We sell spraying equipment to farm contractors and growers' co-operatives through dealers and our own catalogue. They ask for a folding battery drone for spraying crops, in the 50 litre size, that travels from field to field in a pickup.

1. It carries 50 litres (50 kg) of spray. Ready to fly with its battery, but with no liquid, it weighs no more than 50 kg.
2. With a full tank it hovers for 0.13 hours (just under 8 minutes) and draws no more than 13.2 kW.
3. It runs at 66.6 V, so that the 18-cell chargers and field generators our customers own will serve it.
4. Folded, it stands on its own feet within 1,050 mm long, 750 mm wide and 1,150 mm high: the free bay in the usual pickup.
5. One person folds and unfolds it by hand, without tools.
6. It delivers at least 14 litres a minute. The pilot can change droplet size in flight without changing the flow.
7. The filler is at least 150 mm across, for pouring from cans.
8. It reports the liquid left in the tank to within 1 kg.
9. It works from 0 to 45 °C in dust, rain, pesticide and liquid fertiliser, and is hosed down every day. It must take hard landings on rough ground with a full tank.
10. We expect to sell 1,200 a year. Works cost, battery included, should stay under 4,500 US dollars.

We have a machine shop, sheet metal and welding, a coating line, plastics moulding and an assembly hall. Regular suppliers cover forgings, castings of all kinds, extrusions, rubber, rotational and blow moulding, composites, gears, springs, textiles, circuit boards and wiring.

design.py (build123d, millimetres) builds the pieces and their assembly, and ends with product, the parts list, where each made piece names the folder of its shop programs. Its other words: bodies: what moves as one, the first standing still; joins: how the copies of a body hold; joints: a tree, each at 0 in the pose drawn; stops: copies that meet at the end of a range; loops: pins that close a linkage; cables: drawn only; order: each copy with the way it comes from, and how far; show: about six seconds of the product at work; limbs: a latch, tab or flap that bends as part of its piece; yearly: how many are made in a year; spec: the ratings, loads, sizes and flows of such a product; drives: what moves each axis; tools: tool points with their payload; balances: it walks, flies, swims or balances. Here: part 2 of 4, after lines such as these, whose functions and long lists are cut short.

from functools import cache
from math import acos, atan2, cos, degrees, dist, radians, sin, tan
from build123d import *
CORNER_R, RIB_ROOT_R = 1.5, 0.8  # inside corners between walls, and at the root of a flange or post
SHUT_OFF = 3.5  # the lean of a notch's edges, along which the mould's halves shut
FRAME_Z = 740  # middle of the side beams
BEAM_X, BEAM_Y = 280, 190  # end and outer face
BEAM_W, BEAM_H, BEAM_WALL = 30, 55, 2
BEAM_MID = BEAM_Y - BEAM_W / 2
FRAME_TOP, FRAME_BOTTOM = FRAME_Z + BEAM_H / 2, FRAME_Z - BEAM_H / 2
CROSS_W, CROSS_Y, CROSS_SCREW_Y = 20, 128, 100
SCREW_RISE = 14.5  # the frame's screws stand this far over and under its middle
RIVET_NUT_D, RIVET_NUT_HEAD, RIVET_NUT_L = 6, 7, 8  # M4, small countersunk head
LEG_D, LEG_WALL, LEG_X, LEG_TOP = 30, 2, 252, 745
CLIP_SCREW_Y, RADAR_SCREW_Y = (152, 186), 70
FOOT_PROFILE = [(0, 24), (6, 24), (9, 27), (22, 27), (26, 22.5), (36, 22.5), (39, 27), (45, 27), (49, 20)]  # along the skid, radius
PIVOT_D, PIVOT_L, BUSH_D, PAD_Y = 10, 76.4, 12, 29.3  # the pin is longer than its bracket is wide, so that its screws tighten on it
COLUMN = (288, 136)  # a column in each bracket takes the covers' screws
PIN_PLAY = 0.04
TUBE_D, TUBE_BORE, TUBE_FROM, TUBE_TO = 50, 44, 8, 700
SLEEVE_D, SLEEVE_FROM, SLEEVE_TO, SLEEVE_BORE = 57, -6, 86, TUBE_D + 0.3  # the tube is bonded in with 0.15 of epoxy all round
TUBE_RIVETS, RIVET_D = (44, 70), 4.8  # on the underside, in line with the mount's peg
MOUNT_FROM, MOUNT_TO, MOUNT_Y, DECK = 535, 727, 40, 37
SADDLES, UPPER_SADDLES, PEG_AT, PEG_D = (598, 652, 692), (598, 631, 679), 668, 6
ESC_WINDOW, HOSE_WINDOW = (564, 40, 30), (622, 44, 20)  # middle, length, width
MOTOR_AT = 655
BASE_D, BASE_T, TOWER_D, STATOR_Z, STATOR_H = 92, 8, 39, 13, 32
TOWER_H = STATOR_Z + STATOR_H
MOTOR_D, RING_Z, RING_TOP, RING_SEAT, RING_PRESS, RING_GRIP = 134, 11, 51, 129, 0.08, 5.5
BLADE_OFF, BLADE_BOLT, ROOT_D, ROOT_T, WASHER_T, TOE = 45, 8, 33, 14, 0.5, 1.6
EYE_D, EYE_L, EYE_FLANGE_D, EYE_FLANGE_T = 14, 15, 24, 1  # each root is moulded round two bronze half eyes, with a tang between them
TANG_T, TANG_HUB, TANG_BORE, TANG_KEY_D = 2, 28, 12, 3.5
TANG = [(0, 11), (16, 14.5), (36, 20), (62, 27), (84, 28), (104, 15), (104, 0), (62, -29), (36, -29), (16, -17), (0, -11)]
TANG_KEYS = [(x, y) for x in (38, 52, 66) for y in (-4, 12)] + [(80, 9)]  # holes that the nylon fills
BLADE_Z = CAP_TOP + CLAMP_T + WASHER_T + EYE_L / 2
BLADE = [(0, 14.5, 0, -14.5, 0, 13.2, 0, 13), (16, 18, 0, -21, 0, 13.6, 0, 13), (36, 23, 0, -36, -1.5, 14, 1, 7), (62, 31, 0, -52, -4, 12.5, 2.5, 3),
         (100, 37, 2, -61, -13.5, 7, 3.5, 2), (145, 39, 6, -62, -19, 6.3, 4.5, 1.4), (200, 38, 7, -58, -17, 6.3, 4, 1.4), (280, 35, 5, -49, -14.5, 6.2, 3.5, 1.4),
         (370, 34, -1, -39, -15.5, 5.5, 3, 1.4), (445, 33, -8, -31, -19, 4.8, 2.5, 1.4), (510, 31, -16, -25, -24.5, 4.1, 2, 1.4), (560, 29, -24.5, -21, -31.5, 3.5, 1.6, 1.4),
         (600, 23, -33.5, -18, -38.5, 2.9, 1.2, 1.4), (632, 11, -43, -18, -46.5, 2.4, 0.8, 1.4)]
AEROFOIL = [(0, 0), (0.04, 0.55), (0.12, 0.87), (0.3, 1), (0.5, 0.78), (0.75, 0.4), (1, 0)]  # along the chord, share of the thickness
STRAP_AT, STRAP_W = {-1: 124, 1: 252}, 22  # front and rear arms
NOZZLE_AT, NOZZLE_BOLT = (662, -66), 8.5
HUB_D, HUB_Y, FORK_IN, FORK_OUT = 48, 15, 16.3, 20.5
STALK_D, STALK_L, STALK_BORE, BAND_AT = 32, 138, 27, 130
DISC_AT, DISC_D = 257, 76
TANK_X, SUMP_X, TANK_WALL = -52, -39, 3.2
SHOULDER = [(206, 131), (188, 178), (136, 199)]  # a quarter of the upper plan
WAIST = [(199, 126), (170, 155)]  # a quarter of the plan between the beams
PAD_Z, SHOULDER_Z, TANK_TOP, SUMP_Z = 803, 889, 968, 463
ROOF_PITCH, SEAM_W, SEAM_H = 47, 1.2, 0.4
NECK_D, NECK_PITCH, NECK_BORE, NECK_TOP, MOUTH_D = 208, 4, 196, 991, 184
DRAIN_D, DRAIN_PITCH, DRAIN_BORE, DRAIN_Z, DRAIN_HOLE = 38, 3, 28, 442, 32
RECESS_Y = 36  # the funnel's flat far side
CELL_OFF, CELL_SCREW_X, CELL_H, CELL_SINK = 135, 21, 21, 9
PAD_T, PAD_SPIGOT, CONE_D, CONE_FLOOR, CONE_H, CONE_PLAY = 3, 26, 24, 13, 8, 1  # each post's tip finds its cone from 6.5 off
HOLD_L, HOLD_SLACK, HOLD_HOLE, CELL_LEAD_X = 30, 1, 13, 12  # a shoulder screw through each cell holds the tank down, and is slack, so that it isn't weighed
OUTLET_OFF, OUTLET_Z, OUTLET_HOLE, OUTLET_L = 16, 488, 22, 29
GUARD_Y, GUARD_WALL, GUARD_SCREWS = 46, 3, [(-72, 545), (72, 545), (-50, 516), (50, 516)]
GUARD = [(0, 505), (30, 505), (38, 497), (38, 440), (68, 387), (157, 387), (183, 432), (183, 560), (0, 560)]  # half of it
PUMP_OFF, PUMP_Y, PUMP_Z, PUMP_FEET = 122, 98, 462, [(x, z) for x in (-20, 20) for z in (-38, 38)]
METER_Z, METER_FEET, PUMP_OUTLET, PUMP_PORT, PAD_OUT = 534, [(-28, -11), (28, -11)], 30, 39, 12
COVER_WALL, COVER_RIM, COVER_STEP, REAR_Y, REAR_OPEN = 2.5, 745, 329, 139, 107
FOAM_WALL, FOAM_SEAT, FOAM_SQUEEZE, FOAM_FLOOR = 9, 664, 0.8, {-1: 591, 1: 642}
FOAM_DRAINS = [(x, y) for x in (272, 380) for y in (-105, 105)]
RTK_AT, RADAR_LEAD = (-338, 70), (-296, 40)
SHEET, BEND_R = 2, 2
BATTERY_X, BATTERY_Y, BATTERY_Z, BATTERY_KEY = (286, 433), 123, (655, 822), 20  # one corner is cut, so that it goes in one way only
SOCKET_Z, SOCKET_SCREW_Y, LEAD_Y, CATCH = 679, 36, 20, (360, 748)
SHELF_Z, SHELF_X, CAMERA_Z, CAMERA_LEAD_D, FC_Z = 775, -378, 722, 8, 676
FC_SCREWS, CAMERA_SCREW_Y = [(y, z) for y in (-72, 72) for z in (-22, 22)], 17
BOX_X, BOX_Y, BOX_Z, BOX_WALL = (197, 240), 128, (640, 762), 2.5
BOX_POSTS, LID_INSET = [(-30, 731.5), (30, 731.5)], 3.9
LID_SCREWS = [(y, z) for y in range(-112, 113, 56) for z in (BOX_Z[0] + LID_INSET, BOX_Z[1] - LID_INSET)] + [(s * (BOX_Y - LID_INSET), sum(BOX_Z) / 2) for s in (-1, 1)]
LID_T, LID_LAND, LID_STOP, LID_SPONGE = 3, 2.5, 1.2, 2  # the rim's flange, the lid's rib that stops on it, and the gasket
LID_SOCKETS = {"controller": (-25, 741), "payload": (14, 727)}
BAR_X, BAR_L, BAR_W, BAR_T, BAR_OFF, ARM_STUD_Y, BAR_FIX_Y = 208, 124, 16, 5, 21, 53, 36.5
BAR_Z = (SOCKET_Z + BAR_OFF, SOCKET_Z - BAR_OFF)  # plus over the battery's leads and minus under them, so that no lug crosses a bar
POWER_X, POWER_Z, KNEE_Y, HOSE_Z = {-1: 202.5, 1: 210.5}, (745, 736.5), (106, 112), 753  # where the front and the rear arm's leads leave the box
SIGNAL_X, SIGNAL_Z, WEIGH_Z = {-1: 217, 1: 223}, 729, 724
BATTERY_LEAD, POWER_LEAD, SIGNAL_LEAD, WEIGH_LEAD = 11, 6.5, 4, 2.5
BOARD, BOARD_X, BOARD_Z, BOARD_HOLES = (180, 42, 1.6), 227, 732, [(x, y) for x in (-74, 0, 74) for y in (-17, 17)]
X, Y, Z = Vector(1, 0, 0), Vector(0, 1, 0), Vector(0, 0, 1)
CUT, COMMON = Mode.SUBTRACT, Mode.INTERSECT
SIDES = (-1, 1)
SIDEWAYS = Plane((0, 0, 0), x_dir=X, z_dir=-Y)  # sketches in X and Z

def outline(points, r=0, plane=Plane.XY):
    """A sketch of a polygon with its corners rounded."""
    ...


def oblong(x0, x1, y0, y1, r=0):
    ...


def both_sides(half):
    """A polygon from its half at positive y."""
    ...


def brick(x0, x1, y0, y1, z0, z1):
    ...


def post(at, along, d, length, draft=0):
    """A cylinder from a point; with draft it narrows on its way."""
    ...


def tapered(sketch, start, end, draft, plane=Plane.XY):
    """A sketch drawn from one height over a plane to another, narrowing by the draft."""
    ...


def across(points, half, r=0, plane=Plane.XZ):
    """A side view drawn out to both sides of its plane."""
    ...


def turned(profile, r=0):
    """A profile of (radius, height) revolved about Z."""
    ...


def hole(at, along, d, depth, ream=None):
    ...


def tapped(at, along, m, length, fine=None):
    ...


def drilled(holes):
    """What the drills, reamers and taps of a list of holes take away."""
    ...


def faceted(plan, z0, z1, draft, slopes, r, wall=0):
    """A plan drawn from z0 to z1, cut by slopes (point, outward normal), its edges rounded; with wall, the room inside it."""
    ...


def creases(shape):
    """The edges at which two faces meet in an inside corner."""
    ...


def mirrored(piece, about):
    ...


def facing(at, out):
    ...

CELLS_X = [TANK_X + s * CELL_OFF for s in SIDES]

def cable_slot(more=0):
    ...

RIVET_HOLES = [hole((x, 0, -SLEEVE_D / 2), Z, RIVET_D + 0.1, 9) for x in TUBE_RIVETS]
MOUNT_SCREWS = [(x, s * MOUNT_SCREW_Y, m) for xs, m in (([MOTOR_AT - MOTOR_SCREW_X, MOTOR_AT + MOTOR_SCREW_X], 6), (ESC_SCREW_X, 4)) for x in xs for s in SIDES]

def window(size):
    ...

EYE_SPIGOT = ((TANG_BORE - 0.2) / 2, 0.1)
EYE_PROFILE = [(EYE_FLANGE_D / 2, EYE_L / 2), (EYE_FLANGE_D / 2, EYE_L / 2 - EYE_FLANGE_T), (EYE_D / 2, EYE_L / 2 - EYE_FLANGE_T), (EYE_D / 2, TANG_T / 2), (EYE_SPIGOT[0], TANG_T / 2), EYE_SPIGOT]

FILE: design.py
def make_blade_tang():
    with BuildPart() as part:
        with BuildSketch():
            add(outline(TANG, 4))
            Circle(TANG_HUB / 2)
            Circle(TANG_BORE / 2, mode=CUT)
            with Locations(*TANG_KEYS):
                Circle(TANG_KEY_D / 2, mode=CUT)
        extrude(amount=TANG_T / 2, both=True)
    return part.part


def blade_insert():
    """What stands in the blade's mould: the tang and both half eyes, on a pin."""
    wall = EYE_PROFILE[:3]
    return make_blade_tang() + turned([(0, EYE_L / 2), *wall, *((r, -z) for r, z in wall[::-1]), (0, -EYE_L / 2)])


def make_blade_eye():
    """Two take the screw's bearing, and the metal's length, not the nylon's, sets the stack under the screw's head."""
    return turned([(BLADE_BOLT / 2, EYE_L / 2), *EYE_PROFILE, (BLADE_BOLT / 2, EYE_SPIGOT[1])])


def blade_line(row, side):
    """Points from the leading to the trailing edge: side 1 is the back, -1 the face, 0 the camber line."""
    x, y0, z0, y1, z1, thick, camber, edge = row
    points = []
    for t, full in AEROFOIL:
        land = edge * (1 - 0.3 * t)
        points.append(Vector(x, y0 + (y1 - y0) * t, z0 + (z1 - z0) * t + 4 * camber * t * (1 - t) + side * (land + (thick - land) * full) / 2))
    if not side:  # the edges have draft to the parting line
        points[0], points[-1] = points[0] + Y * 0.04 * edge, points[-1] - Y * 0.04 * edge
    return points


def blade_curve(row, side):
    return Edge.make_spline(blade_line(row, side), parameters=[0, 0.06, 0.14, 0.31, 0.5, 0.75, 1])


@cache
def make_blade_ccw():
    """The neck is nearly as thick as the root, and the inner half lies in the plane of the eye, so that the pull of spinning eases the bending there. Only the thin outer half curves down."""
    sections = []
    for row in BLADE:
        back, face, (nose, *_, tail) = blade_curve(row, 1), blade_curve(row, -1), blade_line(row, 0)
        edges = [Edge.make_line(a, b) for a, b in ((back @ 1, tail), (tail, face @ 1), (face @ 0, nose), (nose, back @ 0))]
        sections.append(Face(Wire([back, *edges[:2], face, *edges[2:]])))
    with BuildSketch() as root:
        Circle(ROOT_D / 2)
        add(oblong(-ROOT_D, 0.8 - ROOT_D / 2, -ROOT_D, ROOT_D), mode=CUT)  # the gate's flat
    with BuildPart() as part:
        add([tapered(root.sketch, 0, s * ROOT_T / 2, 1) for s in SIDES])
        loft(sections, clean=False)
        add(blade_insert(), mode=CUT)
    return part.part


def make_blade_cw():
    return mirrored(make_blade_ccw(), Plane.XZ)


STRAP_T, STRAP_GAP, STRAP_EASE, STRAP_ARCH = 1.5, 0.6, 3, 5


def strap_room(end):
    """What a strap goes round: the tube and both blades."""
    span = MOTOR_AT - STRAP_AT[end]
    a, b = next((a, b) for a, b in zip(BLADE, BLADE[1:]) if a[0] <= span <= b[0])
    back = blade_line([u + (v - u) * (span - a[0]) / (b[0] - a[0]) for u, v in zip(a, b)], 1)
    at = lambda s, n, arch=0: Vector(s * (BLADE_OFF - span * tan(radians(TOE))) - back[n].Y, DECK + BLADE_Z + back[n].Z + arch)
    stops = [(Vector(0, 0), TUBE_D / 2), *((p, STRAP_EASE) for p in (at(1, 6), at(1, 4, STRAP_ARCH), at(-1, 3, STRAP_ARCH), at(-1, 0)))]
    touch = []
    for (p, r), (q, t) in zip(stops, [*stops[1:], stops[0]]):
        out = (q - p).normalized().rotate(Axis.Z, -degrees(acos((r - t) / (q - p).length)))
        touch += [tuple(p + out * r)[:2], tuple(q + out * t)[:2]]
    with BuildSketch() as room:
        add(outline(touch))
        for p, r in stops:
            with Locations(p):
                Circle(r)
    return room.sketch


def strap(end):
    room = strap_room(end)
    with BuildPart() as part:
        with BuildSketch(Plane.YZ):
            offset(room, STRAP_T)
            add([room, oblong(-STRAP_GAP / 2, STRAP_GAP / 2, TUBE_D, 3 * TUBE_D)], mode=CUT)
        extrude(amount=STRAP_W / 2, both=True)
    return part.part


def make_front_strap():
    return strap(-1)


def make_rear_strap():
    return strap(1)


# ---------------------------------------------------------------- Nozzle


def stalk_core():
    with BuildPart() as part:
        add(post((STALK_L + 1, 0, 0), -X, STALK_BORE + 0.2, STALK_L + 2.5 - HUB_D / 2, 0.55))
        fillet(part.edges().sort_by(Axis.X)[0], CORNER_R)
    return part.part


def make_stalk():
    """Hose and lead enter by the scoop on its back. The band squeezes its slit end."""
    with BuildSketch() as hub:
        Circle(HUB_D / 2)
    with BuildSketch() as slit, Locations((STALK_L, 0)):
        SlotOverall(36, 2.4)
    with BuildPart() as part:
        add([tapered(hub.sketch, 0, s * HUB_Y, 1, SIDEWAYS) for s in SIDES])
        add(turned([(0, 17), (HUB_Y - 2, 17), (HUB_Y - 0.6, 24), (STALK_D / 2, 32), (STALK_D / 2, STALK_L), (0, STALK_L)]), rotation=(0, 90, 135))
        fillet(creases(part.part), CORNER_R)
        for s in SIDES:
            with Locations(Plane((0, 0, 0), z_dir=s * Y)):
                add(turned([(8, 1.5), (20, 1.5), (20.3, HUB_Y + 2 * CORNER_R), (7.7, HUB_Y + 2 * CORNER_R)], CORNER_R), mode=CUT)
            add([post((0, s * HUB_Y, 0), -s * Y, NOZZLE_BOLT + 0.3, HUB_Y, 0.6), tapered(slit.sketch, s * 18, s * 10, 2, SIDEWAYS)], mode=CUT)
        add([stalk_core(), across([(24, -20), (33, -6), (58, -6), (76, -20)], 20, 0)], mode=CUT)
    return part.part


DISC_HUB, DISC_PLATE = 12, 4


def make_spray_disc():
    """Liquid lands between the vanes and leaves the rim as drops. A flat in the hub takes the torque."""
    r = DISC_D / 2
    with BuildSketch() as socket:
        Circle(3.1)
        add(oblong(2.6, 4, -4, 4), mode=CUT)
    with BuildPart() as part:
        add(turned([(1.7, DISC_PLATE + 2.5), (r - 7, DISC_PLATE + 2.5), (r - 3.2, DISC_PLATE + 2.5), (r - 3, DISC_HUB), (r - 0.3, DISC_HUB), (r, DISC_PLATE), (5.7, DISC_PLATE), (5.5, 0), (1.8, 0)]))
        with PolarLocations(0, 24):
            add(tapered(oblong(14, r - 1, -0.7, 0.7), DISC_PLATE + 0.5, 1.5, 2))
        add(tapered(socket.sketch, 0, DISC_PLATE, 0.6), mode=CUT)
    return part.part


# ---------------------------------------------------------------- Tank


def tank_plan(quarter):
    return both_sides([(TANK_X + x, y) for x, y in quarter] + [(TANK_X - x, y) for x, y in quarter[::-1]])


@cache
def tank_body(wall=0):
    """The tank's outside or, with wall, the room in it. Its floor falls to the sump from every side."""
    plan = tank_plan(SHOULDER)
    roof = [((*a, SHOULDER_Z), Vector(b[1] - a[1], a[0] - b[0], 0).normalized() * tan(radians(ROOF_PITCH)) + Z) for a, b in zip(plan, [*plan[1:], plan[0]])]
    throat = (RECESS_Y, 566)
    side = [(-270, 830), (-270, 660), (-231, 586), (-112, 520), (SUMP_X - 24, SUMP_Z), (SUMP_X + 24, SUMP_Z), (42, 520), (170, 592), (170, 830)]
    end = [(-170, 840), (-170, 650), (-136, 550), (-24, SUMP_Z - 8), (RECESS_Y, SUMP_Z - 8), throat, (170, 574), (170, 840)]
    with BuildPart() as lower:
        for points, plane in ((tank_plan(WAIST), Plane.XY), (side, Plane.XZ), (end, Plane.YZ)):
            with BuildSketch(plane) as view:
                add(outline(points))
                if wall:
                    offset(amount=-wall, kind=Kind.INTERSECTION)
                if points is end:
                    fillet(view.vertices().sort_by_distance((*throat, 0))[0], 8 + wall)
            extrude(view.sketch, 900, both=True, mode=COMMON if lower.part else Mode.ADD)
        blend = [edge for edge in lower.edges().filter_by(Axis.X) if dist(throat, tuple(edge @ 0)[1:]) < 15]
        fillet(lower.edges() - lower.edges().group_by(Axis.Z)[-1] - ShapeList(blend), 8 - wall)
    with BuildPart() as part:
        add(lower.part)
        add(faceted(plan, PAD_Z + 11.5, TANK_TOP, 0, roof, 10, wall))
        add(faceted(both_sides([(TANK_X - 98, 198), (TANK_X + 98, 198)]), 770, 840, 0, [((0, s * 198, 803), (0, s * 0.7, -1)) for s in SIDES]
                    + [((TANK_X + s * 98, 0, 803), (s, 0, -0.5)) for s in SIDES], 8, wall))
        for sx in SIDES:
            ear = [(TANK_X + sx * x, y) for x, y in [(104, 203), (138, 203), (191, 180), (207.5, 135)]]
            add(faceted(both_sides(ear), PAD_Z + 8.5, PAD_Z + 21, 0, [], 8, wall))
    return part.part


def eased_corners(room):
    """The powder melts round each ridge of the mould, so that the wall is no thicker there."""
    sides, strips, ends = {}, [], {}
    for face in room.faces():
        for edge in face.edges():
            sides.setdefault(edge, []).append(face)
    for edge, faces in sides.items():
        if len(faces) == 2 and edge.length > 2:
            middle = edge @ 0.5
            a, b = (face.normal_at(middle) for face in faces)
            if a.get_angle(b) > 50 and room.is_inside(middle + (a - b).normalized() * 0.3):
                out, run = (a + b).normalized(), edge @ 1 - edge @ 0
                depth = TANK_WALL * (1 / out.dot(a) - 1)
                strips.append(brick(0, run.length, -2.2, 2.2, -0.2, depth).moved(Plane(edge @ 0, x_dir=run, z_dir=out - run * (out.dot(run) / run.dot(run))).location))
                for end in (0, 1):
                    ends.setdefault(tuple(round(v, 1) for v in edge @ end), []).append(out)
    return strips + [post(at, sum(outs, Vector()).normalized(), 7, 0.65 * TANK_WALL) for at, outs in ends.items() if len(outs) == 3]


OUTLET_HOLES = [hole((SUMP_X + s * OUTLET_OFF, RECESS_Y, OUTLET_Z), -Y, OUTLET_HOLE, 5) for s in SIDES]
TANK_HOLES = OUTLET_HOLES + [hole((SUMP_X, 0, SUMP_Z), Z, DRAIN_HOLE, 5)] + [hole((x, s * BEAM_MID, PAD_Z), Z, PAD_SPIGOT, 4) for x in CELLS_X for s in SIDES]


@cache
def tank_outside():
    """With the seam that runs down the middle of each side."""
    middle = Plane.YZ.offset(TANK_X)
    slice_ = middle.to_local_coords(section(tank_body(), middle))
    with BuildPart() as seam:
        with BuildSketch(middle):
            offset(slice_, SEAM_H)
            add(outline([(-300, SUMP_Z + 4), (0, SUMP_Z + 4), (0, 590), (300, 590), (300, TANK_TOP - 4), (-300, TANK_TOP - 4)]), mode=COMMON)
        extrude(amount=SEAM_W / 2, both=True)
    return tank_body() + seam.part


def make_tank():
    """It holds 50 litres under its neck."""
    room = tank_body(TANK_WALL)
    with BuildPart() as part:
        add(tank_outside())
        add(room, mode=CUT)
        add(eased_corners(room), mode=CUT)
        add([post((TANK_X, 0, TANK_TOP - 6), Z, MOUTH_D, 8), *drilled(TANK_HOLES)], mode=CUT)
    return part.part


def make_tank_pad():
    """Welded into a jig-drilled hole. The load cell's post stands in its cone, under an insert for the hold-down screw."""
    r, top = PAD_SPIGOT / 2 - 0.1, CONE_H + 14
    with BuildSketch() as flange:
        SlotOverall(46, 32)
    with BuildPart() as part:
        add(tapered(flange.sketch, 0, PAD_T, 2))
        add(turned([(0, PAD_T), (r, PAD_T), (r - 0.1, PAD_T + TANK_WALL), (6.6, CONE_H + 3.5), (6.4, top), (0, top)]))
        add(turned([(0, 0), (CONE_D / 2, 0), (CONE_FLOOR / 2, CONE_H), (3.05, CONE_H), (2.94, top - 2.5), (0, top - 2.5)]), mode=CUT)
    return part.part


FILLER_NECK = (NECK_D, NECK_PITCH, NECK_BORE, NECK_TOP - TANK_TOP, MOUTH_D, 1.8)  # thread, pitch, bore, height, the tank's mouth, plain nose
DRAIN_NECK = (DRAIN_D, DRAIN_PITCH, DRAIN_BORE, SUMP_Z - DRAIN_Z, DRAIN_HOLE, 2.5)
NECK_SPIGOT, NECK_FOOT = 3, 3.5


def neck_moulding(d, pitch, bore, high, mouth, nose):
    """Its foot lies on the tank, at z = 0, and its spigot goes into the mouth."""
    clear = mouth / 2 - 2
    ledge = [(bore / 2, NECK_FOOT)] * (bore / 2 > clear) + [(clear, NECK_FOOT)]
    return turned([(clear - 0.1, -NECK_SPIGOT), (mouth / 2 - 0.3, -NECK_SPIGOT), (mouth / 2 - 0.1, 0), (d / 2 + 0.4, 0), (d / 2 + 0.15, high), (bore / 2 + 0.2, high), *ledge])


def neck_profile(d, pitch, bore, high, mouth, nose):
    """Nose, lead-in, thread and relief."""
    root = d / 2 - 0.65 * pitch
    return [(root, high), (root, high - nose), (d / 2, high - nose - 0.4 * pitch), (d / 2, NECK_FOOT + pitch), (root, NECK_FOOT + pitch), (root, NECK_FOOT)]


def neck(sizes):
    d, high = sizes[0], sizes[3]
    with BuildPart() as part:
        add(neck_moulding(*sizes))
        add(turned([*neck_profile(*sizes), (d, NECK_FOOT), (d, high)]), mode=CUT)
    return part.part


def make_filler_neck():
    return neck(FILLER_NECK)


def make_drain_neck():
    return neck(DRAIN_NECK)


CAP_GASKET, DRAIN_GASKET = (202, 190, 4), (34.4, DRAIN_BORE, 4)  # outside, bore, thickness
GASKET_SQUEEZE, GASKET_STRETCH = 0.3, 0.6
CAP_DEPTH, CAP_WALL, CAP_SKIRT, CAP_THREAD, VENT_D = 18.5, 3, 3.2, 13.3, 10
NECK_CORE, DRAIN_CORE = NECK_D - 1.1 * NECK_PITCH, DRAIN_D - 1.1 * DRAIN_PITCH


def gasket_spigot(gasket):
    """The gasket is stretched over it, and stays in the cap."""
    r, high = (gasket[1] + GASKET_STRETCH) / 2, 1.5
    return turned([(r, -1), (r, high - 0.4), (r - 0.4, high), (r - 1.6, high), (r - 1.8, -1)])


@cache
def filler_cap_moulding():
    r, core, top = NECK_D / 2, NECK_CORE / 2, CAP_DEPTH + CAP_WALL
    with BuildPart() as lug:
        add(tapered(oblong(55, r + 2, -1.7, 1.7), top - 1, top + 17, 1.5))
        add(across([(56, top - 2), (r + 1.2, top - 2), (r - 1, top + 16), (r - 14, top + 16), (66, top + 4)], 3, 2), mode=COMMON)
    with BuildPart() as part:
        add(turned([(core + 0.16, 0), (r + CAP_SKIRT, 0), (r + CAP_SKIRT - 0.3, top - 1.5), (r + 1, top), (VENT_D / 2, top), (VENT_D / 2, CAP_DEPTH), (core, CAP_DEPTH)]))
        with PolarLocations(0, 6, -15):
            add(lug.part)
        add(gasket_spigot(CAP_GASKET).moved(facing((0, 0, CAP_DEPTH), -Z)))
        add(tapered(oblong(-3.5, 3.5, 0.1 - r - CAP_SKIRT, -r - 0.6), 0.5, -5, 2))  # for its tether
    return part.part


def make_filler_cap():
    """Its thread, 208 x 4, is cut after moulding"""
    with BuildPart() as part:
        add(filler_cap_moulding())
        add(post((0, 0, 0), Z, NECK_D, CAP_THREAD + 0.5), mode=CUT)
    return part.part


STRAINER_T, STRAINER_H, STRAINER_D = 2, 45, NECK_BORE - 1
STRAINER_RIM = NECK_TOP - TANK_TOP - NECK_FOOT - 0.2  # its step lies on the ledge in the neck, and its rim ends just under the cap's gasket


def strainer_body():
    r = MOUTH_D / 2 - 2.4
    return turned([(0, STRAINER_RIM), (STRAINER_D / 2 + 0.3, STRAINER_RIM), (STRAINER_D / 2, 0), (r, 0), (r - 14, -STRAINER_H), (0, -STRAINER_H)])

def make_strainer():
    """It is lifted out by the tab in its middle."""
    r, rim = MOUTH_D / 2 - 2.4 - STRAINER_T, STRAINER_D / 2 - STRAINER_T
    with BuildPart() as part:
        add(strainer_body())
        add(turned([(0, STRAINER_RIM + 1), (rim + 0.4, STRAINER_RIM + 1), (rim, STRAINER_T), (r + 0.5, STRAINER_T), (r - 13.5, STRAINER_T - STRAINER_H), (0, STRAINER_T - STRAINER_H)]), mode=CUT)
        with PolarLocations(0, 24):
            add(tapered(oblong(24, 70, -1.1, 1.1), STRAINER_T + 1 - STRAINER_H, -1 - STRAINER_H, 4), mode=CUT)
        add(tapered(oblong(-20, 20, -1.4, 1.4), 1 - STRAINER_H, STRAINER_T + 8, 0.55))
    return part.part


def ring(outside, bore, thick):
    with BuildPart() as part:
        with BuildSketch():
            Circle(outside / 2)
            Circle(bore / 2, mode=CUT)
        extrude(amount=thick)
    return part.part


def make_cap_gasket():
    return ring(*CAP_GASKET)


def make_drain_gasket():
    return ring(*DRAIN_GASKET)


DRAIN_DEPTH, DRAIN_THREAD = 17, 12.3


@cache
def drain_cap_moulding():
    """It stands mouth up; its floor's inside is at the origin."""
    r, core = DRAIN_D / 2, DRAIN_CORE / 2
    with BuildPart() as part:
        add(turned([(0, 0), (core, 0), (core + 0.17, DRAIN_DEPTH), (r + 2.6, DRAIN_DEPTH), (r + 2.2, -1.5), (r + 0.8, -3), (0, -3)]))
        with PolarLocations(r + 2.6, 12):
            add(post((0, 0, DRAIN_DEPTH), -Z, 4, DRAIN_DEPTH - 1, 1.5))
        add(gasket_spigot(DRAIN_GASKET))
    return part.part


def make_drain_cap():
    """Its thread, 38 x 3, is cut after moulding"""
    with BuildPart() as part:
        add(drain_cap_moulding())
        add(post((0, 0, DRAIN_DEPTH), -Z, DRAIN_D, DRAIN_THREAD + 0.5), mode=CUT)
    return part.part


GUARD_RIM, GUARD_BEVEL, GUARD_R = PAD_OUT, 30, 10
GUARD_PADS = [(s * PUMP_OFF + x, PUMP_Z + z) for s in SIDES for x, z in PUMP_FEET] + [(x, METER_Z + z) for x, z in METER_FEET]


def guard_outline():
    return outline([*GUARD[1:-1], *((-x, z) for x, z in GUARD[-2:0:-1])], GUARD_R)


@cache
def guard_tray(wall=0):
    """A bevelled tray or, with wall, the room in it. Its sketch lies in X and Y, and its hollow side looks to -Z."""
    with BuildSketch() as plan:
        add(guard_outline())
        if wall:
            offset(amount=-wall / cos(radians(GUARD_BEVEL)), kind=Kind.INTERSECTION)
    with BuildPart() as part:
        add(tapered(plan.sketch, -GUARD_RIM, -wall, GUARD_BEVEL))
        fillet(part.faces().sort_by(Axis.Z)[-1].edges(), CORNER_R + GUARD_WALL - wall)
    return part.part


def guard_body():
    return guard_tray() - tapered(oblong(36, 60, 440, 500, 10), 0.5, -0.8, 10)


def make_pump_guard():
    with BuildPart() as part:
        add(guard_body())
        add(guard_tray(GUARD_WALL), mode=CUT)
        add(tapered(oblong(22, 42, 437, 472, 3), -GUARD_RIM, GUARD_WALL - GUARD_RIM, 2))
        add([post((x, z, -1), -Z, 8, PAD_OUT - 1, 1) for x, z in GUARD_PADS])
        add([post((x, z, -PAD_OUT), Z, 2.8, PAD_OUT - 2.2, 0.5) for x, z in GUARD_PADS], mode=CUT)
        add([post((x, z, -GUARD_WALL), Z, 5.7, GUARD_WALL, 1) for x, z in GUARD_SCREWS], mode=CUT)
    return part.part


# ---------------------------------------------------------------- Covers. They are built in the craft's frame.


def below_rim(end, low=COVER_RIM, high=FRAME_TOP, out=COVER_STEP):
    """All that lies under a cover's rim, which steps up over the frame."""
    return across([(end * x, z) for x, z in [(100, 400), (100, high), (out, high), (out + 3, low), (600, low), (600, 400)]], 400)


def screw_well(end, side, inset):
    return post((end * COLUMN[0], side * COLUMN[1], FRAME_TOP + inset), Z, 13.5 - 2 * inset, 130, -1)


@cache
def hood_body(wall=0):
    x, y = RTK_AT
    plan = both_sides([(-263, 128), (-338, 128), (-408, 98), (-436, 48)])
    roof = [((-430, 0, 822), (-0.6, 0, 0.8)), ((-405, 0, 842), (-0.46, 0, 1)), ((-362, 0, 864), (-0.27, 0, 1))] + [((-300, s * 122, 857), (-0.22, s * 0.62, 1)) for s in SIDES]
    with BuildPart() as part:
        add(faceted(plan, 735, 883, 2, roof, 7, wall))
        add(faceted(both_sides([(-260, 133), (-281, 133), (-290, 120)]), 735, 886, 2, [((0, s * 128, 872), (0, s * 0.45, 1)) for s in SIDES], 5, wall))
        for s in SIDES:
            add(faceted([(-247, s * 184), (-276, s * 184), (-312, s * 152), (-312, s * 110), (-266, s * 110), (-242, s * 172)], 755, 801, 3, [], 5, wall))
            add(faceted([(x + a, s * y + b) for a, b in both_sides([(27, 11), (15, 23), (-15, 23), (-27, 11)])], 830, 888, 4, [], 5, wall))
        fillet(creases(part.part), CORNER_R + wall)
    return part.part


@cache
def rear_cover_body(wall=0):
    roof = [((246, 0, 802), (-1, 0, 0.45)), ((261, 0, 828), (0.065, 0, 1)), ((360, 0, 822), (0.2, 0, 1))] + [((0, s * (REAR_Y - 3), 805), (0, s, 0.42)) for s in SIDES]
    with BuildPart() as part:
        add(faceted(both_sides([(244, REAR_Y), (437, REAR_Y), (448, REAR_Y - 12)]), 735, 840, 1.5, roof, 5, wall))
        for s in SIDES:
            add(faceted([(240, s * 110), (240, s * 162), (252, s * 176), (290, s * 176), (324, s * 147), (324, s * 110)], 755, 801, 3, [((240, 0, 785), (-1, 0, 0.8))], 5, wall))
    return part.part


def cover(body, end, openings=()):
    with BuildPart() as part:
        add(body())
        add(body(COVER_WALL), mode=CUT)
        add([screw_well(end, s, 0) & body(1) for s in SIDES])
        add([screw_well(end, s, COVER_WALL) for s in SIDES], mode=CUT)
        add([post((end * COLUMN[0], s * COLUMN[1], FRAME_TOP - 1), Z, 4.5, 5) for s in SIDES], mode=CUT)
        add([below_rim(end), *openings], mode=CUT)
    return part.part


def make_hood():
    return cover(hood_body, -1)


def battery_plan(play):
    (x0, x1), y, key = BATTERY_X, BATTERY_Y + play, BATTERY_KEY + 0.6 * play
    return outline([(x0 - play, -y), (x1 + play, -y), (x1 + play, y), (x0 - play + key, y), (x0 - play, y - key)], 5 + play)


def battery_mouth():
    """The cover is a U round the battery, open toward the tank."""
    return [tapered(battery_plan(2.5), 790, 850, 0.6), tapered(oblong(230, 320, -REAR_OPEN, REAR_OPEN), 760, 850, SHUT_OFF)]


def make_rear_cover():
    return cover(rear_cover_body, 1, battery_mouth())


@cache
def foam_body(end, wall=0):
    if end < 0:
        return faceted(both_sides([(-259, 127), (-338, 127), (-407, 97), (-428, 48)]), 760, FOAM_FLOOR[end], 1.5, [((-424, 0, 740), (-1, 0, -0.42)), ((-384, 0, 632), (-1, 0, -1))], FOAM_WALL + 4, wall)
    return faceted(both_sides([(250, REAR_Y - 1), (437, REAR_Y - 1), (447, REAR_Y - 12)]), 760, FOAM_FLOOR[end], 1.5, [((447, 0, 712), (1, 0, -0.66))], FOAM_WALL + 2, wall)


def above_foam(end):
    """All that lies over a foam cover's rim, which steps down under the frame."""
    return across([(end * x, z) for x, z in [(100, 900), (100, FRAME_BOTTOM), (COVER_STEP + 4, FRAME_BOTTOM), (COVER_STEP + 8, COVER_RIM), (600, COVER_RIM), (600, 900)]], 400)


@cache
def foam_skin(end):
    with BuildPart() as part:
        add(foam_body(end))
        add([faceted([(end * x, s * y) for x, y in [(262, 105), (262, 158), (325, 158), (345, 135), (345, 105)]], FRAME_BOTTOM + 5, FOAM_SEAT, 2, [], 4) for s in SIDES])
    return part.part


FOAM_NOTCHES = {  # plan at the notch's floor, and that floor's height
    -1: [(oblong(-440, -387, -52, 52), CAMERA_Z - 20), (outline([(-250, 150), (-266, 150), (-280.5, 124.5), (-302, 107.5), (-290, 93), (-250, 129.5)]), 697)],
    1: [(oblong(240, 275, -LEAD_Y - 15, LEAD_Y + 15), SOCKET_Z - 17), *((oblong(302, 326, s * 140 - 32, s * 140 + 32), 680) for s in SIDES)],
}


def foam_notches(end):
    return [tapered(plan, z, 760, -SHUT_OFF) for plan, z in FOAM_NOTCHES[end]]


def head_notches():
    """Room in the rear tub's wall for the thumb screws' heads."""
    x, y = COLUMN
    return [tapered(oblong(x - 11, x + 11, s * y - 13, s * y + 13, 3), FOAM_SEAT, FOAM_FLOOR[1] - 1, -SHUT_OFF) for s in SIDES]


def foam(end, holes, floor, pockets=()):
    with BuildPart() as part:
        add(foam_skin(end))
        add([foam_body(end, FOAM_WALL), above_foam(end)], mode=CUT)
        add([*foam_notches(end), *pockets], mode=CUT)
        add([post((end * COLUMN[0], s * COLUMN[1], FRAME_BOTTOM + 1), -Z, 7, FRAME_BOTTOM + 1 - FOAM_SEAT, 1) for s in SIDES] + [post((*at, floor + 29), -Z, 12, 35, 2) for at in holes], mode=CUT)
    return part.part


def make_front_foam():
    """Notched for the camera in front, and for the leads behind."""
    return foam(-1, [RADAR_LEAD], FOAM_FLOOR[-1])


def make_rear_foam():
    """Notched for the battery's leads, and for its cooling air. What runs in past the battery drains out at the floor's corners."""
    return foam(1, FOAM_DRAINS, FOAM_FLOOR[1], head_notches())



BEND = SHEET + BEND_R
FRAME_SCREWS = [(s * CROSS_SCREW_Y, FRAME_Z + u * SCREW_RISE) for s in SIDES for u in SIDES]
CRADLE_Y, CRADLE_BACK, CRADLE_FLOOR, CRADLE_TOP, CRADLE_LIP = BATTERY_Y + 0.5 + SHEET, BATTERY_X[1] + 0.5 + SHEET, BATTERY_Z[0] - SHEET, 766, 24
BACK_LIP_W = 16  # a straight driver passes between the back lips to the cross screws
FLOOR_LIP, BACK_LIP, SOCKET_WINDOW, CATCH_WINDOW = (296, 386), 720, (2 * LEAD_Y + 16, 16), (30, 10)
CRADLE_WINDOW = (345, 700, 60, 44)


def elbow(a, b):
    """A bent sheet's section: its outer corner at the origin, its legs along X and Y."""
    with BuildSketch() as section:
        add(outline([(0, 0), (a, 0), (a, SHEET), (SHEET, SHEET), (SHEET, b), (0, b)]))
        fillet(section.vertices().sort_by_distance((0, 0, 0))[0], BEND)
        fillet(section.vertices().sort_by_distance((SHEET, SHEET, 0))[0], BEND_R)
    return section.sketch


def fold(corner, first, second, a, b, length):
    """A bend with its two legs, drawn out along first x second."""
    with BuildPart() as part:
        extrude(Plane(corner, x_dir=first, z_dir=first.cross(second)) * elbow(a, b), length, dir=first.cross(second))
    return part.part


def make_battery_cradle():
    low = CRADLE_FLOOR + BEND
    side = [(BEAM_X + BEND, low), (FLOOR_LIP[1], low), (CRADLE_BACK - BEND, BACK_LIP), (CRADLE_BACK - BEND, CRADLE_TOP), (BEAM_X + BEND, CRADLE_TOP)]
    with BuildPart() as part:
        add(fold((BEAM_X, -CRADLE_Y, low), X, Y, BEND + 1, CRADLE_Y, CRADLE_TOP - low))
        with BuildSketch(Plane.XZ.offset(CRADLE_Y - SHEET)):
            add(outline(side))
            with Locations(CATCH):
                Rectangle(*CATCH_WINDOW, mode=CUT)
            with Locations(CRADLE_WINDOW[:2]):
                RectangleRounded(*CRADLE_WINDOW[2:], 8, mode=CUT)
        extrude(amount=SHEET)
        add(fold((FLOOR_LIP[0], -CRADLE_Y, CRADLE_FLOOR), Y, Z, CRADLE_LIP, BEND + 1, FLOOR_LIP[1] - FLOOR_LIP[0]))
        add(fold((CRADLE_BACK, -CRADLE_Y, BACK_LIP), Y, -X, BACK_LIP_W, BEND + 1, CRADLE_TOP - BACK_LIP))
        mirror(about=Plane.XZ)
        with BuildSketch(Plane.YZ.offset(BEAM_X)):
            with Locations(*FRAME_SCREWS):
                Circle(5.5 / 2)
            with Locations(*((s * SOCKET_SCREW_Y, SOCKET_Z) for s in SIDES)):
                Circle(4.5 / 2)
            with Locations((0, SOCKET_Z)):
                SlotOverall(*SOCKET_WINDOW)
        extrude(amount=SHEET, mode=CUT)
    return part.part


TRAY_Y, TRAY_LOW, NOSE_Y, NOSE_LOW, SHELF_SLOT = 110, 646, 42, 708, (-300, 130, 10)
SHELF_EDGE = [(-BEAM_X - BEND, TRAY_Y), (-354, 90), (SHELF_X + BEND - SHEET, NOSE_Y)]
RADIO_SCREWS, TRAY_WINDOW = [(-342, s * 24) for s in SIDES], (0, 738, 140, 36)
SHELF_HOLES = [(RTK_AT[0], s * RTK_AT[1], 5.5) for s in SIDES] + [(x, y, 4.5) for x, y in RADIO_SCREWS]
CLINCH_D = 5.4  # the shank of an M4 self-clinching nut
TRAY_HOLES = [hole((-BEAM_X, y, FC_Z + z), -X, CLINCH_D, 4) for y, z in FC_SCREWS] + [hole((SHELF_X, s * CAMERA_SCREW_Y, CAMERA_Z), -X, CLINCH_D, 4) for s in SIDES]


def make_avionics_tray():
    top = SHELF_Z + SHEET
    with BuildPart() as part:
        add(fold((-BEAM_X, -TRAY_Y, top), -Z, -X, top - TRAY_LOW, BEND + 0.01, 2 * TRAY_Y))
        add(fold((SHELF_X - SHEET, -NOSE_Y, top), X, -Z, BEND + 1, top - NOSE_LOW, 2 * NOSE_Y))
        with BuildSketch(Plane.XY.offset(SHELF_Z)):
            add(outline(both_sides(SHELF_EDGE)))
            with Locations((SHELF_SLOT[0], 0)):
                SlotOverall(*SHELF_SLOT[1:], rotation=90, mode=CUT)
        extrude(amount=SHEET)
        add([post((x, y, SHELF_Z), Z, d, SHEET) for x, y, d in SHELF_HOLES], mode=CUT)
        add([post((-BEAM_X, y, z), -X, 5.5, SHEET) for y, z in FRAME_SCREWS] + [post((SHELF_X, 0, CAMERA_Z), -X, CAMERA_LEAD_D, SHEET)], mode=CUT)
        with BuildSketch(Plane.YZ.offset(-BEAM_X)), Locations(TRAY_WINDOW[:2]):
            RectangleRounded(*TRAY_WINDOW[2:], 8)
        extrude(amount=-SHEET, mode=CUT)
        add(drilled(TRAY_HOLES), mode=CUT)
    return part.part


LUGS_T, GLAND_D, LID_GAP = 3, 20, LID_SPONGE * (1 - GASKET_SQUEEZE)
LID_FACE = BOX_X[0] - LID_GAP - LID_T
BOX_NOTCH, SEAL_LIP, SEAL_GROOVE = (228, 719, 751), 2, BOX_WALL + 0.4  # x of its back, foot and top, in each end; a lead seal fills it
BAR_PADS, BOARD_PADS = [(s * BAR_FIX_Y, z) for s in SIDES for z in BAR_Z], [(y, BOARD_Z + z) for y, z in BOARD_HOLES]
BOX_PADS = [(y, z, x) for pads, x in ((BAR_PADS, BAR_X + BAR_T), (BOARD_PADS, BOARD_X), (LID_SCREWS, BOX_X[0])) for y, z in pads]
PILOT_DEPTH, BOSS_CORE_D = 12, 3.5
SEAL_HOLES = [(xs[e], z, d) for e in SIDES for xs, z, d in ((POWER_X, POWER_Z[0], POWER_LEAD), (POWER_X, POWER_Z[1], POWER_LEAD), (SIGNAL_X, SIGNAL_Z, SIGNAL_LEAD), (SIGNAL_X, WEIGH_Z, WEIGH_LEAD))]


def box_plan(inset, r=None):
    return oblong(inset - BOX_Y, BOX_Y - inset, BOX_Z[0] + inset, BOX_Z[1] - inset, r or 4 - inset)


@cache
def power_box_body():
    with BuildPart() as part:
        add(tapered(box_plan(0), *BOX_X, 0.6, Plane.YZ))
        fillet(part.edges().group_by(Axis.X)[-1], 2 * CORNER_R)
        add(tapered(box_plan(-LID_LAND), BOX_X[0], BOX_X[0] + 2.5, 1, Plane.YZ))
        add([post((BOX_X[1] - 1, y, z), X, 10.5, BEAM_X - CROSS_W - BOX_X[1] + 1, 1) for y, z in BOX_POSTS])
        fillet(creases(part.part), RIB_ROOT_R)
    return part.part


def notch_plan(more=0):
    """Seen along the beams' width. It narrows toward the box's back."""
    back, low, high = BOX_NOTCH
    return outline([(BOX_X[0], low - more), (back + more, low + 1 - more), (back + more, high - 1 + more), (BOX_X[0], high + more)])


def boss_cores():
    """The tall bosses are cored from the back, to one wall under their screws' holes."""
    return [post((BOX_X[1], y, z), -X, BOSS_CORE_D, BOX_X[1] - x - PILOT_DEPTH - BOX_WALL, 0.6) for y, z, x in BOX_PADS if x < BOARD_X]


def make_power_box():
    back, middle = BOX_X[1] - BOX_WALL, sum(BOX_X) / 2
    ribs = [(BOX_X[0] + 1, BOX_X[1] - 1, z - 1, z + 1) for z in (BOX_Z[0] + 6, 676, 712)] + [(x - 1, x + 1, BOX_Z[0] + 6, 712) for x in (middle, BOX_X[1] - 2)]
    with BuildPart() as room:
        add(tapered(box_plan(BOX_WALL, BOX_WALL), BOX_X[0], back, 0.6, Plane.YZ))
        fillet(room.edges().group_by(Axis.X)[-1], CORNER_R)
    with BuildPart() as part:
        add(power_box_body())
        add([brick(x0, x1, s * (BOX_Y - 2), s * (BOX_Y + 2), z0, z1) for x0, x1, z0, z1 in ribs for s in SIDES])
        for out in SIDES:
            side = Plane.XZ.offset(out * BOX_Y)
            for z in (656, 696):
                add(tapered(oblong(BOX_X[0] + 1, BOX_X[1] - 2, z - 5, z + 5), -out, out, 3, side))
                add(tapered(oblong(middle - 13, middle + 13, z - 10.5, z + 10.5, 6), -out, 2.4 * out, 3, side))
                add(tapered(oblong(middle - 9.5, middle + 9.5, z - 7, z + 7, 3.5), 2.4 * out, 0.4 * out, 3, side), mode=CUT)
        add(room.part, mode=CUT)
        add([post((back + 1, y, z), -X, 6.8, back + 1 - x, 0.6) for y, z, x in BOX_PADS])
        add([post((x, y, z), X, 2.4, min(back - x + 0.3, PILOT_DEPTH), 0.5) for y, z, x in BOX_PADS], mode=CUT)
        add(boss_cores(), mode=CUT)
        add([post((back, y, z), X, 4.9, 23, 0.6) for y, z in BOX_POSTS] + [post((back, s * LEAD_Y, SOCKET_Z), X, GLAND_D + 0.5, 3, 2) for s in SIDES], mode=CUT)
        for s in SIDES:
            extrude(Plane.XZ.offset(s * BOX_Y) * notch_plan(), 6, both=True, mode=CUT)
            extrude(Plane.XZ.offset(s * BOX_Y) * notch_plan(SEAL_LIP), s * 6, mode=CUT)
    return part.part


def seal_pins():
    return [post((x, 10, z), -Y, d - 0.2, 20) for x, z, d in SEAL_HOLES]


def make_lead_seal():
    """Wedged into the box's end, with the lid's gasket across its front. The leads are drawn through it before they get their plugs."""
    with BuildPart() as part:
        extrude(Plane.XZ * notch_plan(0.8), SEAL_GROOVE / 2, both=True)
        for s in SIDES:
            extrude(Plane.XZ.offset(s * SEAL_GROOVE / 2) * notch_plan(SEAL_LIP), s * LID_LAND)
        add(seal_pins(), mode=CUT)
    return part.part


def lid_gasket_blank():
    with BuildSketch() as blank:
        add(box_plan(LID_STOP + 0.2 - LID_LAND))
        add(box_plan(BOX_WALL), mode=CUT)
        with Locations(*LID_SCREWS):
            Circle(LID_INSET)
            Circle(1.5, mode=CUT)
    return blank.sketch


def make_lid_gasket():
    with BuildPart() as part:
        extrude(lid_gasket_blank(), LID_SPONGE)
    return part.part


def make_power_box_lid():
    inside = LID_FACE + LID_T
    with BuildPart() as part:
        add(tapered(box_plan(-LID_LAND), BOX_X[0], LID_FACE, 2, Plane.YZ))
        add(tapered(box_plan(LID_STOP - LID_LAND), BOX_X[0], inside, 2, Plane.YZ), mode=CUT)
        add([tapered(oblong(s * 62 - 50, s * 62 + 50, z - 7, z + 7, 1), LID_FACE, LID_FACE + 1, 5, Plane.YZ) for s in SIDES for z in (658, 696)], mode=CUT)
        add([post((LID_FACE, y, z), X, d, LID_T, 1) for holes, d in ((LID_SCREWS, 3.5), (LID_SOCKETS.values(), GLAND_D + 0.5)) for y, z in holes], mode=CUT)
    return part.part


BAR_HOLES = [tapped((s * y, 0, BAR_T), -Z, 6, BAR_T + 2) for s in SIDES for y in (LEAD_Y, ARM_STUD_Y)] + [hole((s * BAR_FIX_Y, 0, BAR_T), -Z, 3.4, BAR_T + 2) for s in SIDES]


def bus_bar_blank():
    with BuildSketch() as blank:
        RectangleRounded(BAR_L, BAR_W, 3)
    return blank.sketch


def make_bus_bar():
    with BuildPart() as part:
        extrude(bus_bar_blank(), BAR_T)
        add(drilled(BAR_HOLES), mode=CUT)
    return part.part


def make_hub_board():
    with BuildPart() as part:
        with BuildSketch():
            Rectangle(*BOARD[:2])
            with Locations(*BOARD_HOLES):
                Circle(1.6, mode=CUT)
        extrude(amount=BOARD[2])
    return part.part


# ---------------------------------------------------------------- Bought parts


def hexagon(flats, z0, z1):
    with BuildPart() as part:
        with BuildSketch(Plane.XY.offset(z0)):
            RegularPolygon(flats / 2, 6, major_radius=False)
        extrude(amount=z1 - z0)
    return part.part


def cap_screw(m, length):
    """ISO 4762."""
    r, key = {3: (2.75, 2.5), 4: (3.5, 3), 5: (4.25, 4), 6: (5, 5)}[m]
    with BuildPart() as part:
        add(turned([(0, -length), (m / 2 - 0.5, -length), (m / 2, 0.5 - length), (m / 2, 0), (r, 0), (r, 0.9 * m), (r - 0.08 * m, m), (0, m)]))
        add(hexagon(key, 0.45 * m, m), mode=CUT)
    return part.part


def button_screw(m, length):
    """ISO 7380."""
    r, high, key = {5: (4.75, 2.75, 3), 6: (5.25, 3.3, 4)}[m]
    with BuildPart() as part:
        add(turned([(0, -length), (0.4 * m, -length), (m / 2, 0.1 * m - length), (m / 2, 0), (r, 0), (r, 0.15 * high), (0.9 * r, 0.42 * high), (0.47 * r, high), (0, high)]))
        add(hexagon(key, 0.2 * m, high), mode=CUT)
    return part.part


def tapping_screw(d, length):
    r, high = 0.95 * d, 0.82 * d
    with BuildPart() as part:
        add(turned([(0, -length), (0.1 * d, -length), (d / 2, 0.8 * d - length), (d / 2, 0), (r, 0), (r, 0.55 * high), (0.68 * r, high), (0, high)]))
        add([brick(-a, a, -b, b, high / 2, high) for a, b in ((0.45 * d, 0.1 * d), (0.1 * d, 0.45 * d))], mode=CUT)
    return part.part


def nut(m, flats, high, collar=0):
    with BuildPart() as part:
        add(hexagon(flats, 0, high))
        if collar:
            add(post((0, 0, high), Z, 0.94 * flats, collar, 20))
        add(post((0, 0, 0), Z, m, 12), mode=CUT)
    return part.part


def shoulder_screw(d, length, m, threaded, head, high):
    r = (d - PIN_PLAY) / 2
    with BuildPart() as part:
        add(turned([(0, -length - threaded), (m / 2, -length - threaded), (m / 2, -length), (r, -length), (r, 0), (head / 2, 0), (head / 2, high - 0.6), (head / 2 - 0.6, high), (0, high)]))
        add(hexagon(d / 2, 0.35 * high, high), mode=CUT)
    return part.part


def make_blind_rivet():
    """As set through sleeve and tube."""
    r, grip = RIVET_D / 2, (SLEEVE_D - TUBE_BORE) / 2 + 0.35
    return turned([(0, 1.3), (2, 1.3), (4.75, 0.4), (4.75, 0), (r, 0), (r, -grip), (3.5, -grip), (3.3, -grip - 2), (r, -grip - 3.5), (0, -grip - 3.5)])


def make_wing_screw():
    with BuildPart() as part:
        add(turned([(0, -50), (4, -50), (4, 0), (11, 0), (11, 3), (7, 6), (0, 6)]))
        add(across([(-17, 3), (17, 3), (20, 20), (-20, 20)], 1.3, 4))
    return part.part


def make_thumb_screw():
    with BuildPart() as part:
        add(turned([(0, -60), (2.5, -60), (2.5, 0), (8, 0), (8, 7), (9.5, 7), (9.5, 16), (0, 16)]))
        with PolarLocations(10, 10):
            add(post((0, 0, 7), Z, 3, 9), mode=CUT)
    return part.part


def make_pivot_bush():
    r = (BUSH_D + 0.04) / 2
    return turned([(5.02, 1), (9, 1), (9, 0), (r, 0), (r, -8), (5.02, -8)])


def make_fork_nut():
    """Its flange's teeth bite the fork, so that the wing screw needs no spanner."""
    return turned([(4, 0), (13, 0), (13, 1.5), (7.5, 3), (6.5, 9.5), (4, 9.5)])


def make_rivet_nut():
    r, head = RIVET_NUT_D / 2, RIVET_NUT_HEAD / 2
    return turned([(2.2, 0), (head, 0), (r, r - head), (r, -RIVET_NUT_L), (2, -RIVET_NUT_L), (2, -2.5), (2.2, -2.5)])


def make_cable_tie():
    r = FOOT_PROFILE[4][1]
    with BuildPart() as part:
        add(turned([(r, -3.8), (r + 1.5, -3.8), (r + 1.5, 3.8), (r, 3.8)]))
        add(brick(r + 0.5, r + 7, -5, 5, -4.5, 4.5))
    return part.part


def make_clinch_nut():
    return turned([(2, 2), (3.95, 2), (3.95, 0), (CLINCH_D / 2, 0), (CLINCH_D / 2, -0.9), (2, -0.9)])


def make_slot_grommet():
    """Its flange lies on the beam's inner wall, at z = 0"""
    with BuildPart() as part:
        for more, z, thick in ((2.5, -1, 1), (0, 0, BEAM_WALL), (0.7, BEAM_WALL, 1)):
            extrude(Pos(0, 0, z) * cable_slot(more), thick)
        extrude(cable_slot(-2), 5, both=True, mode=CUT)
    return part.part


def make_skid_plug():
    r = LEG_D / 2 - LEG_WALL
    ribs = [p for z in (-3, -7, -11) for p in ((r - 0.6, z), (r + 0.5, z), (r - 0.6, z - 2.5))]
    return turned([(0, 3), (LEG_D / 2 - 1.5, 3), (LEG_D / 2 - 0.2, 0), (r - 0.6, 0), *ribs, (r - 4, -13.5), (r - 4, 0), (0, 0)])


def make_arm_tube():
    with BuildPart() as part:
        add(post((TUBE_FROM, 0, 0), X, TUBE_D, TUBE_TO - TUBE_FROM))
        add([post((0, 0, 0), X, TUBE_BORE, 800), post((PEG_AT, 0, 0), -Z, PEG_D + 0.1, 30), *drilled(RIVET_HOLES)], mode=CUT)
        extrude(window(ESC_WINDOW), 30, mode=CUT)
        extrude(window(HOSE_WINDOW), -30, mode=CUT)
    return part.part


def make_stator():
    """24 wound teeth on a spoked yoke."""
    with BuildPart() as part:
        with BuildSketch(Plane.XY.offset(STATOR_Z)):
            Circle(43)
            Circle(TOWER_D / 2, mode=CUT)
            with PolarLocations(31, 6):
                Circle(7.5, mode=CUT)
            with PolarLocations(51, 24):
                Rectangle(18, 8)
        extrude(amount=STATOR_H)
        with PolarLocations(0, 24):
            add(brick(44, 57, -5, 5, STATOR_Z - 4, TOWER_H + 4))
    return part.part


def make_magnet_ring():
    r = MOTOR_D / 2
    with BuildPart() as part:
        add(turned([(RING_SEAT / 2, RING_Z), (r, RING_Z), (r, RING_TOP), (RING_SEAT / 2, RING_TOP)]))
        with PolarLocations(0, 28):
            add(brick(60.8, RING_SEAT / 2 + 0.5, -5.5, 5.5, STATOR_Z, TOWER_H))
    return part.part


ESC_X, ESC_TOP, LAMP_Z = (535, 585), DECK + 38, (DECK + 6, DECK + 27)


def make_speed_controller():
    """Its leads plug in from below, through the deck."""
    with BuildPart() as part:
        add(across(both_sides([(DECK, MOUNT_Y - 1), (ESC_TOP - 10, MOUNT_Y - 1), (ESC_TOP - 2, 31)]), (ESC_X[1] - ESC_X[0]) / 2, plane=Plane((sum(ESC_X) / 2, 0, 0), x_dir=Z, z_dir=-X)))
        add([brick(ESC_X[0] + 4, ESC_X[1] - 3, y - 1.2, y + 1.2, ESC_TOP - 4, ESC_TOP + 5) for y in range(-27, 28, 6)])
        add([brick(ESC_X[0] + 15, ESC_X[1] - 6, s * (MOUNT_Y - 2.5), s * MOUNT_Y, DECK + 15, DECK + 19) for s in SIDES], mode=CUT)
        add([post((x, y, DECK), Z, 4, 11) for x, y, m in MOUNT_SCREWS if m == 4], mode=CUT)
    return part.part


def make_arm_lamp():
    return across([(ESC_X[0], LAMP_Z[0]), (ESC_X[0], LAMP_Z[1]), (ESC_X[0] - 5, LAMP_Z[1] - 2), (ESC_X[0] - 7, LAMP_Z[0])], 20)


PORT_AT, PORT_OFF = STALK_L - 36, 7


def make_nozzle_motor():
    """Sealed, with a feed passage from the push-in port on its spigot to the flange."""
    r, foot = STALK_BORE / 2 + 0.11, STALK_L - 24
    ribs = [(q, z + d) for z in (214, 220, 226) for q, d in ((28, 0), (26.5, 0.5), (26.5, 2), (28, 2.5))]
    with BuildPart() as part:
        add(turned([(0, foot), (r - 0.23, foot), (r, STALK_L), (17, STALK_L), (28, 162), (28, 194), (27, 194.5), (27, 197.5), (28, 198), *ribs, (28, 244), (24, 251), (43, 252), (43, 255), (3.1, 255), (3.1, 225), (0, 225)]))
        add([brick(20, 31, -10, 10, 166, 192), post((PORT_OFF, 0, PORT_AT), Z, 12, foot - PORT_AT + 1)])
        add([brick(26, 29, -1, 1, 194.5, 197.5).rotate(Axis.Z, turn + step) for turn in range(0, 360, 90) for step in range(-16, 17, 8)], mode=CUT)
        add([post((27, 0, 237), X, 4.5, 1.8).rotate(Axis.Z, turn) for turn in (30, 150, 270)])
        add([post((PORT_OFF, 0, PORT_AT), Z, 5, 160), post((PORT_OFF, 0, PORT_AT), Z, 8, 10)], mode=CUT)
    return part.part


def make_nozzle_shaft():
    top = DISC_AT + DISC_PLATE
    with BuildPart() as part:
        add(post((0, 0, 225.2), Z, 6, top - 225.2))
        add([brick(2.5, 4, -4, 4, DISC_AT - 1, top), post((0, 0, top), -Z, 3, 9)], mode=CUT)
    return part.part


def make_band_clamp():
    with BuildPart() as part:
        add(turned([(STALK_D / 2, -3.5), (STALK_D / 2 + 0.8, -3.5), (STALK_D / 2 + 0.8, 3.5), (STALK_D / 2, 3.5)]))
        add(brick(-4, 4, STALK_D / 2 + 0.2, STALK_D / 2 + 4, -3.5, 3.5))
    return part.part

SEAT_Z = PAD_Z - PAD_T + CONE_H
POST_H = SEAT_Z - FRAME_TOP


def make_load_cell():
    """The hold-down screw passes up through its hollow post."""
    tip, slope = CONE_FLOOR / 2 - CONE_PLAY, (CONE_D - CONE_FLOOR) / 2 / CONE_H
    with BuildPart() as part:
        add(tapered(oblong(-28.5, 28.5, -13, 13, 3), 0, CELL_H, 0))
        add(turned([(0, CELL_H), (8.5, CELL_H), (8, CELL_H + 4), (9, CELL_H + 9), (9, POST_H - (9 - tip) / slope), (tip, POST_H), (0, POST_H)]))
        add([post((0, 0, 0), Z, 6 + 2 * CONE_PLAY, POST_H), post((0, 0, 0), Z, 12.5 + 2 * CONE_PLAY, POST_H - HOLD_L + HOLD_SLACK)], mode=CUT)
        with Locations(*((s * CELL_SCREW_X, 0, CELL_H) for s in SIDES)):
            CounterBoreHole(2.25, 4, CELL_SINK)
    return part.part


def make_weld_boss():
    return turned([(0, 0), (10, 0), (10, 2), (6, 3), (6, GUARD_Y - RECESS_Y), (2.5, GUARD_Y - RECESS_Y), (2.5, 1.5), (0, 1.5)])


def make_outlet_boss():
    r = OUTLET_HOLE / 2 - 0.1
    return turned([(8.5, -3), (r, -3), (r, 0), (14, 0), (14, 3), (13, 3), (13, 13), (10, 13), (10, 1), (8.5, 1)])


def make_tank_outlet():
    """It unscrews from outside, with its mesh thimble."""
    with BuildPart() as part:
        add(turned([(0, -58), (8, -58), (8, 3), (10, 3), (10, 13), (9.5, 19), (9.5, OUTLET_L), (0, OUTLET_L)]))
        add(hexagon(24, 13, 19))
        add([post((0, 0, -58), Z, 14, 58), post((0, 0, 0), Z, 9, 19), post((0, 0, 19), Z, 13, OUTLET_L - 19)], mode=CUT)
    return part.part


def make_vent_valve():
    r = VENT_D / 2 + 0.25
    return turned([(3, -3), (4.5, -3), (5.8, -0.5), (5.8, 0), (r, 0), (r, CAP_WALL), (9, CAP_WALL), (8, CAP_WALL + 3), (3, CAP_WALL + 3)])


PUMP_FOOT, FOOT_T = PUMP_Y - GUARD_Y - PAD_OUT, 4


def make_front_pump():
    """Z runs from the inlet to the motor's end, the outlet points along X and the feet lie at -Y."""
    with BuildPart() as part:
        add(turned([(5, -46), (6.5, -46), (6.5, -58), (9.5, -58), (9.5, -42), (30, -40), (32, -36), (32, -16), (29, -14), (29, 44), (25, 50), (0, 50), (0, 30), (4.1, 30), (4.1, -20), (26, -20), (26, -35), (5, -35)]))
        add(post((24, 0, -PUMP_OUTLET), X, 13, PUMP_PORT - 24))
        add([post((20, 0, -PUMP_OUTLET), X, 8, 27), post((PUMP_PORT, 0, -PUMP_OUTLET), -X, 10, 9)], mode=CUT)
        add([brick(-44, 44, -PUMP_FOOT, FOOT_T - PUMP_FOOT, -26, 26), brick(-12, 12, 2 - PUMP_FOOT, -26, -12, 26)])
        add([post((z, -PUMP_FOOT, x), Y, 4, FOOT_T) for x, z in PUMP_FEET], mode=CUT)
    return part.part


def make_rear_pump():
    return mirrored(make_front_pump(), Plane.XZ)


def make_impeller():
    with BuildPart() as part:
        add(turned([(0, 29.8), (4, 29.8), (4, -21), (24, -21), (24, -23), (0, -23)]))
        with PolarLocations(0, 6):
            add(brick(7, 23.9, -1, 1, -34, -22))
    return part.part


METER_OUT, METER_END = [(x, z) for z in (8, -8) for x in (10, -10)], 112


def make_flow_meter():
    foot = GUARD_Y + PAD_OUT
    with BuildPart() as part:
        add([brick(-34, 34, foot, foot + FOOT_T, -16, 16), brick(-21, 21, foot + 2, METER_END - 4, -16, 16), post((-36, PUMP_Y, 0), X, 15, 72)])
        add([post((x, METER_END - 5, z), Y, 12.5, 5) for x, z in METER_OUT])
        add([post((x, foot, z), Y, 4, FOOT_T) for x, z in METER_FEET], mode=CUT)
    return part.part


def make_radar():
    """The two pads of its foot lie against the brace, at x = 0."""
    with BuildPart() as part:
        add(across([(-42, 22), (-14, 18), (-6, 66), (-34, 72)], 112, 4))
        add([brick(-12, 0, -82, 82, -10, 24), brick(-20, 0, -82, 82, 16, 28)])
        add([across([(-18, 26), (-8, 25), (-2, 62), (-12, 63)], 2).moved(Pos(0, y, 0)) for y in range(-100, 101, 25)])
        add([brick(-15, -8 + z / 14, -104, 104, z - 1.2, z + 1.2) for z in (38, 51)])
        add([post((0, s * RADAR_SCREW_Y, 0), -X, 5, 11.5) for s in SIDES] + [brick(-2, 0, 12 - RADAR_SCREW_Y, RADAR_SCREW_Y - 12, -10, 28)], mode=CUT)
    return part.part


def make_flight_controller():
    """Z stands off the tray; its round plugs point down, along -Y."""
    with BuildPart() as part:
        add([brick(-64, 64, -28, 28, 0, 26), brick(-78, 78, -28, 28, 0, 4)])
        add([brick(x - 1, x + 1, -25, 25, 25, 34) for x in range(-56, 57, 8)])
        add([post((x, -27, 14), -Y, 12, 13) for x in range(-40, 41, 20)])
        add([post((x, y, 0), Z, 4.5, 4) for x, y in FC_SCREWS], mode=CUT)
    return part.part
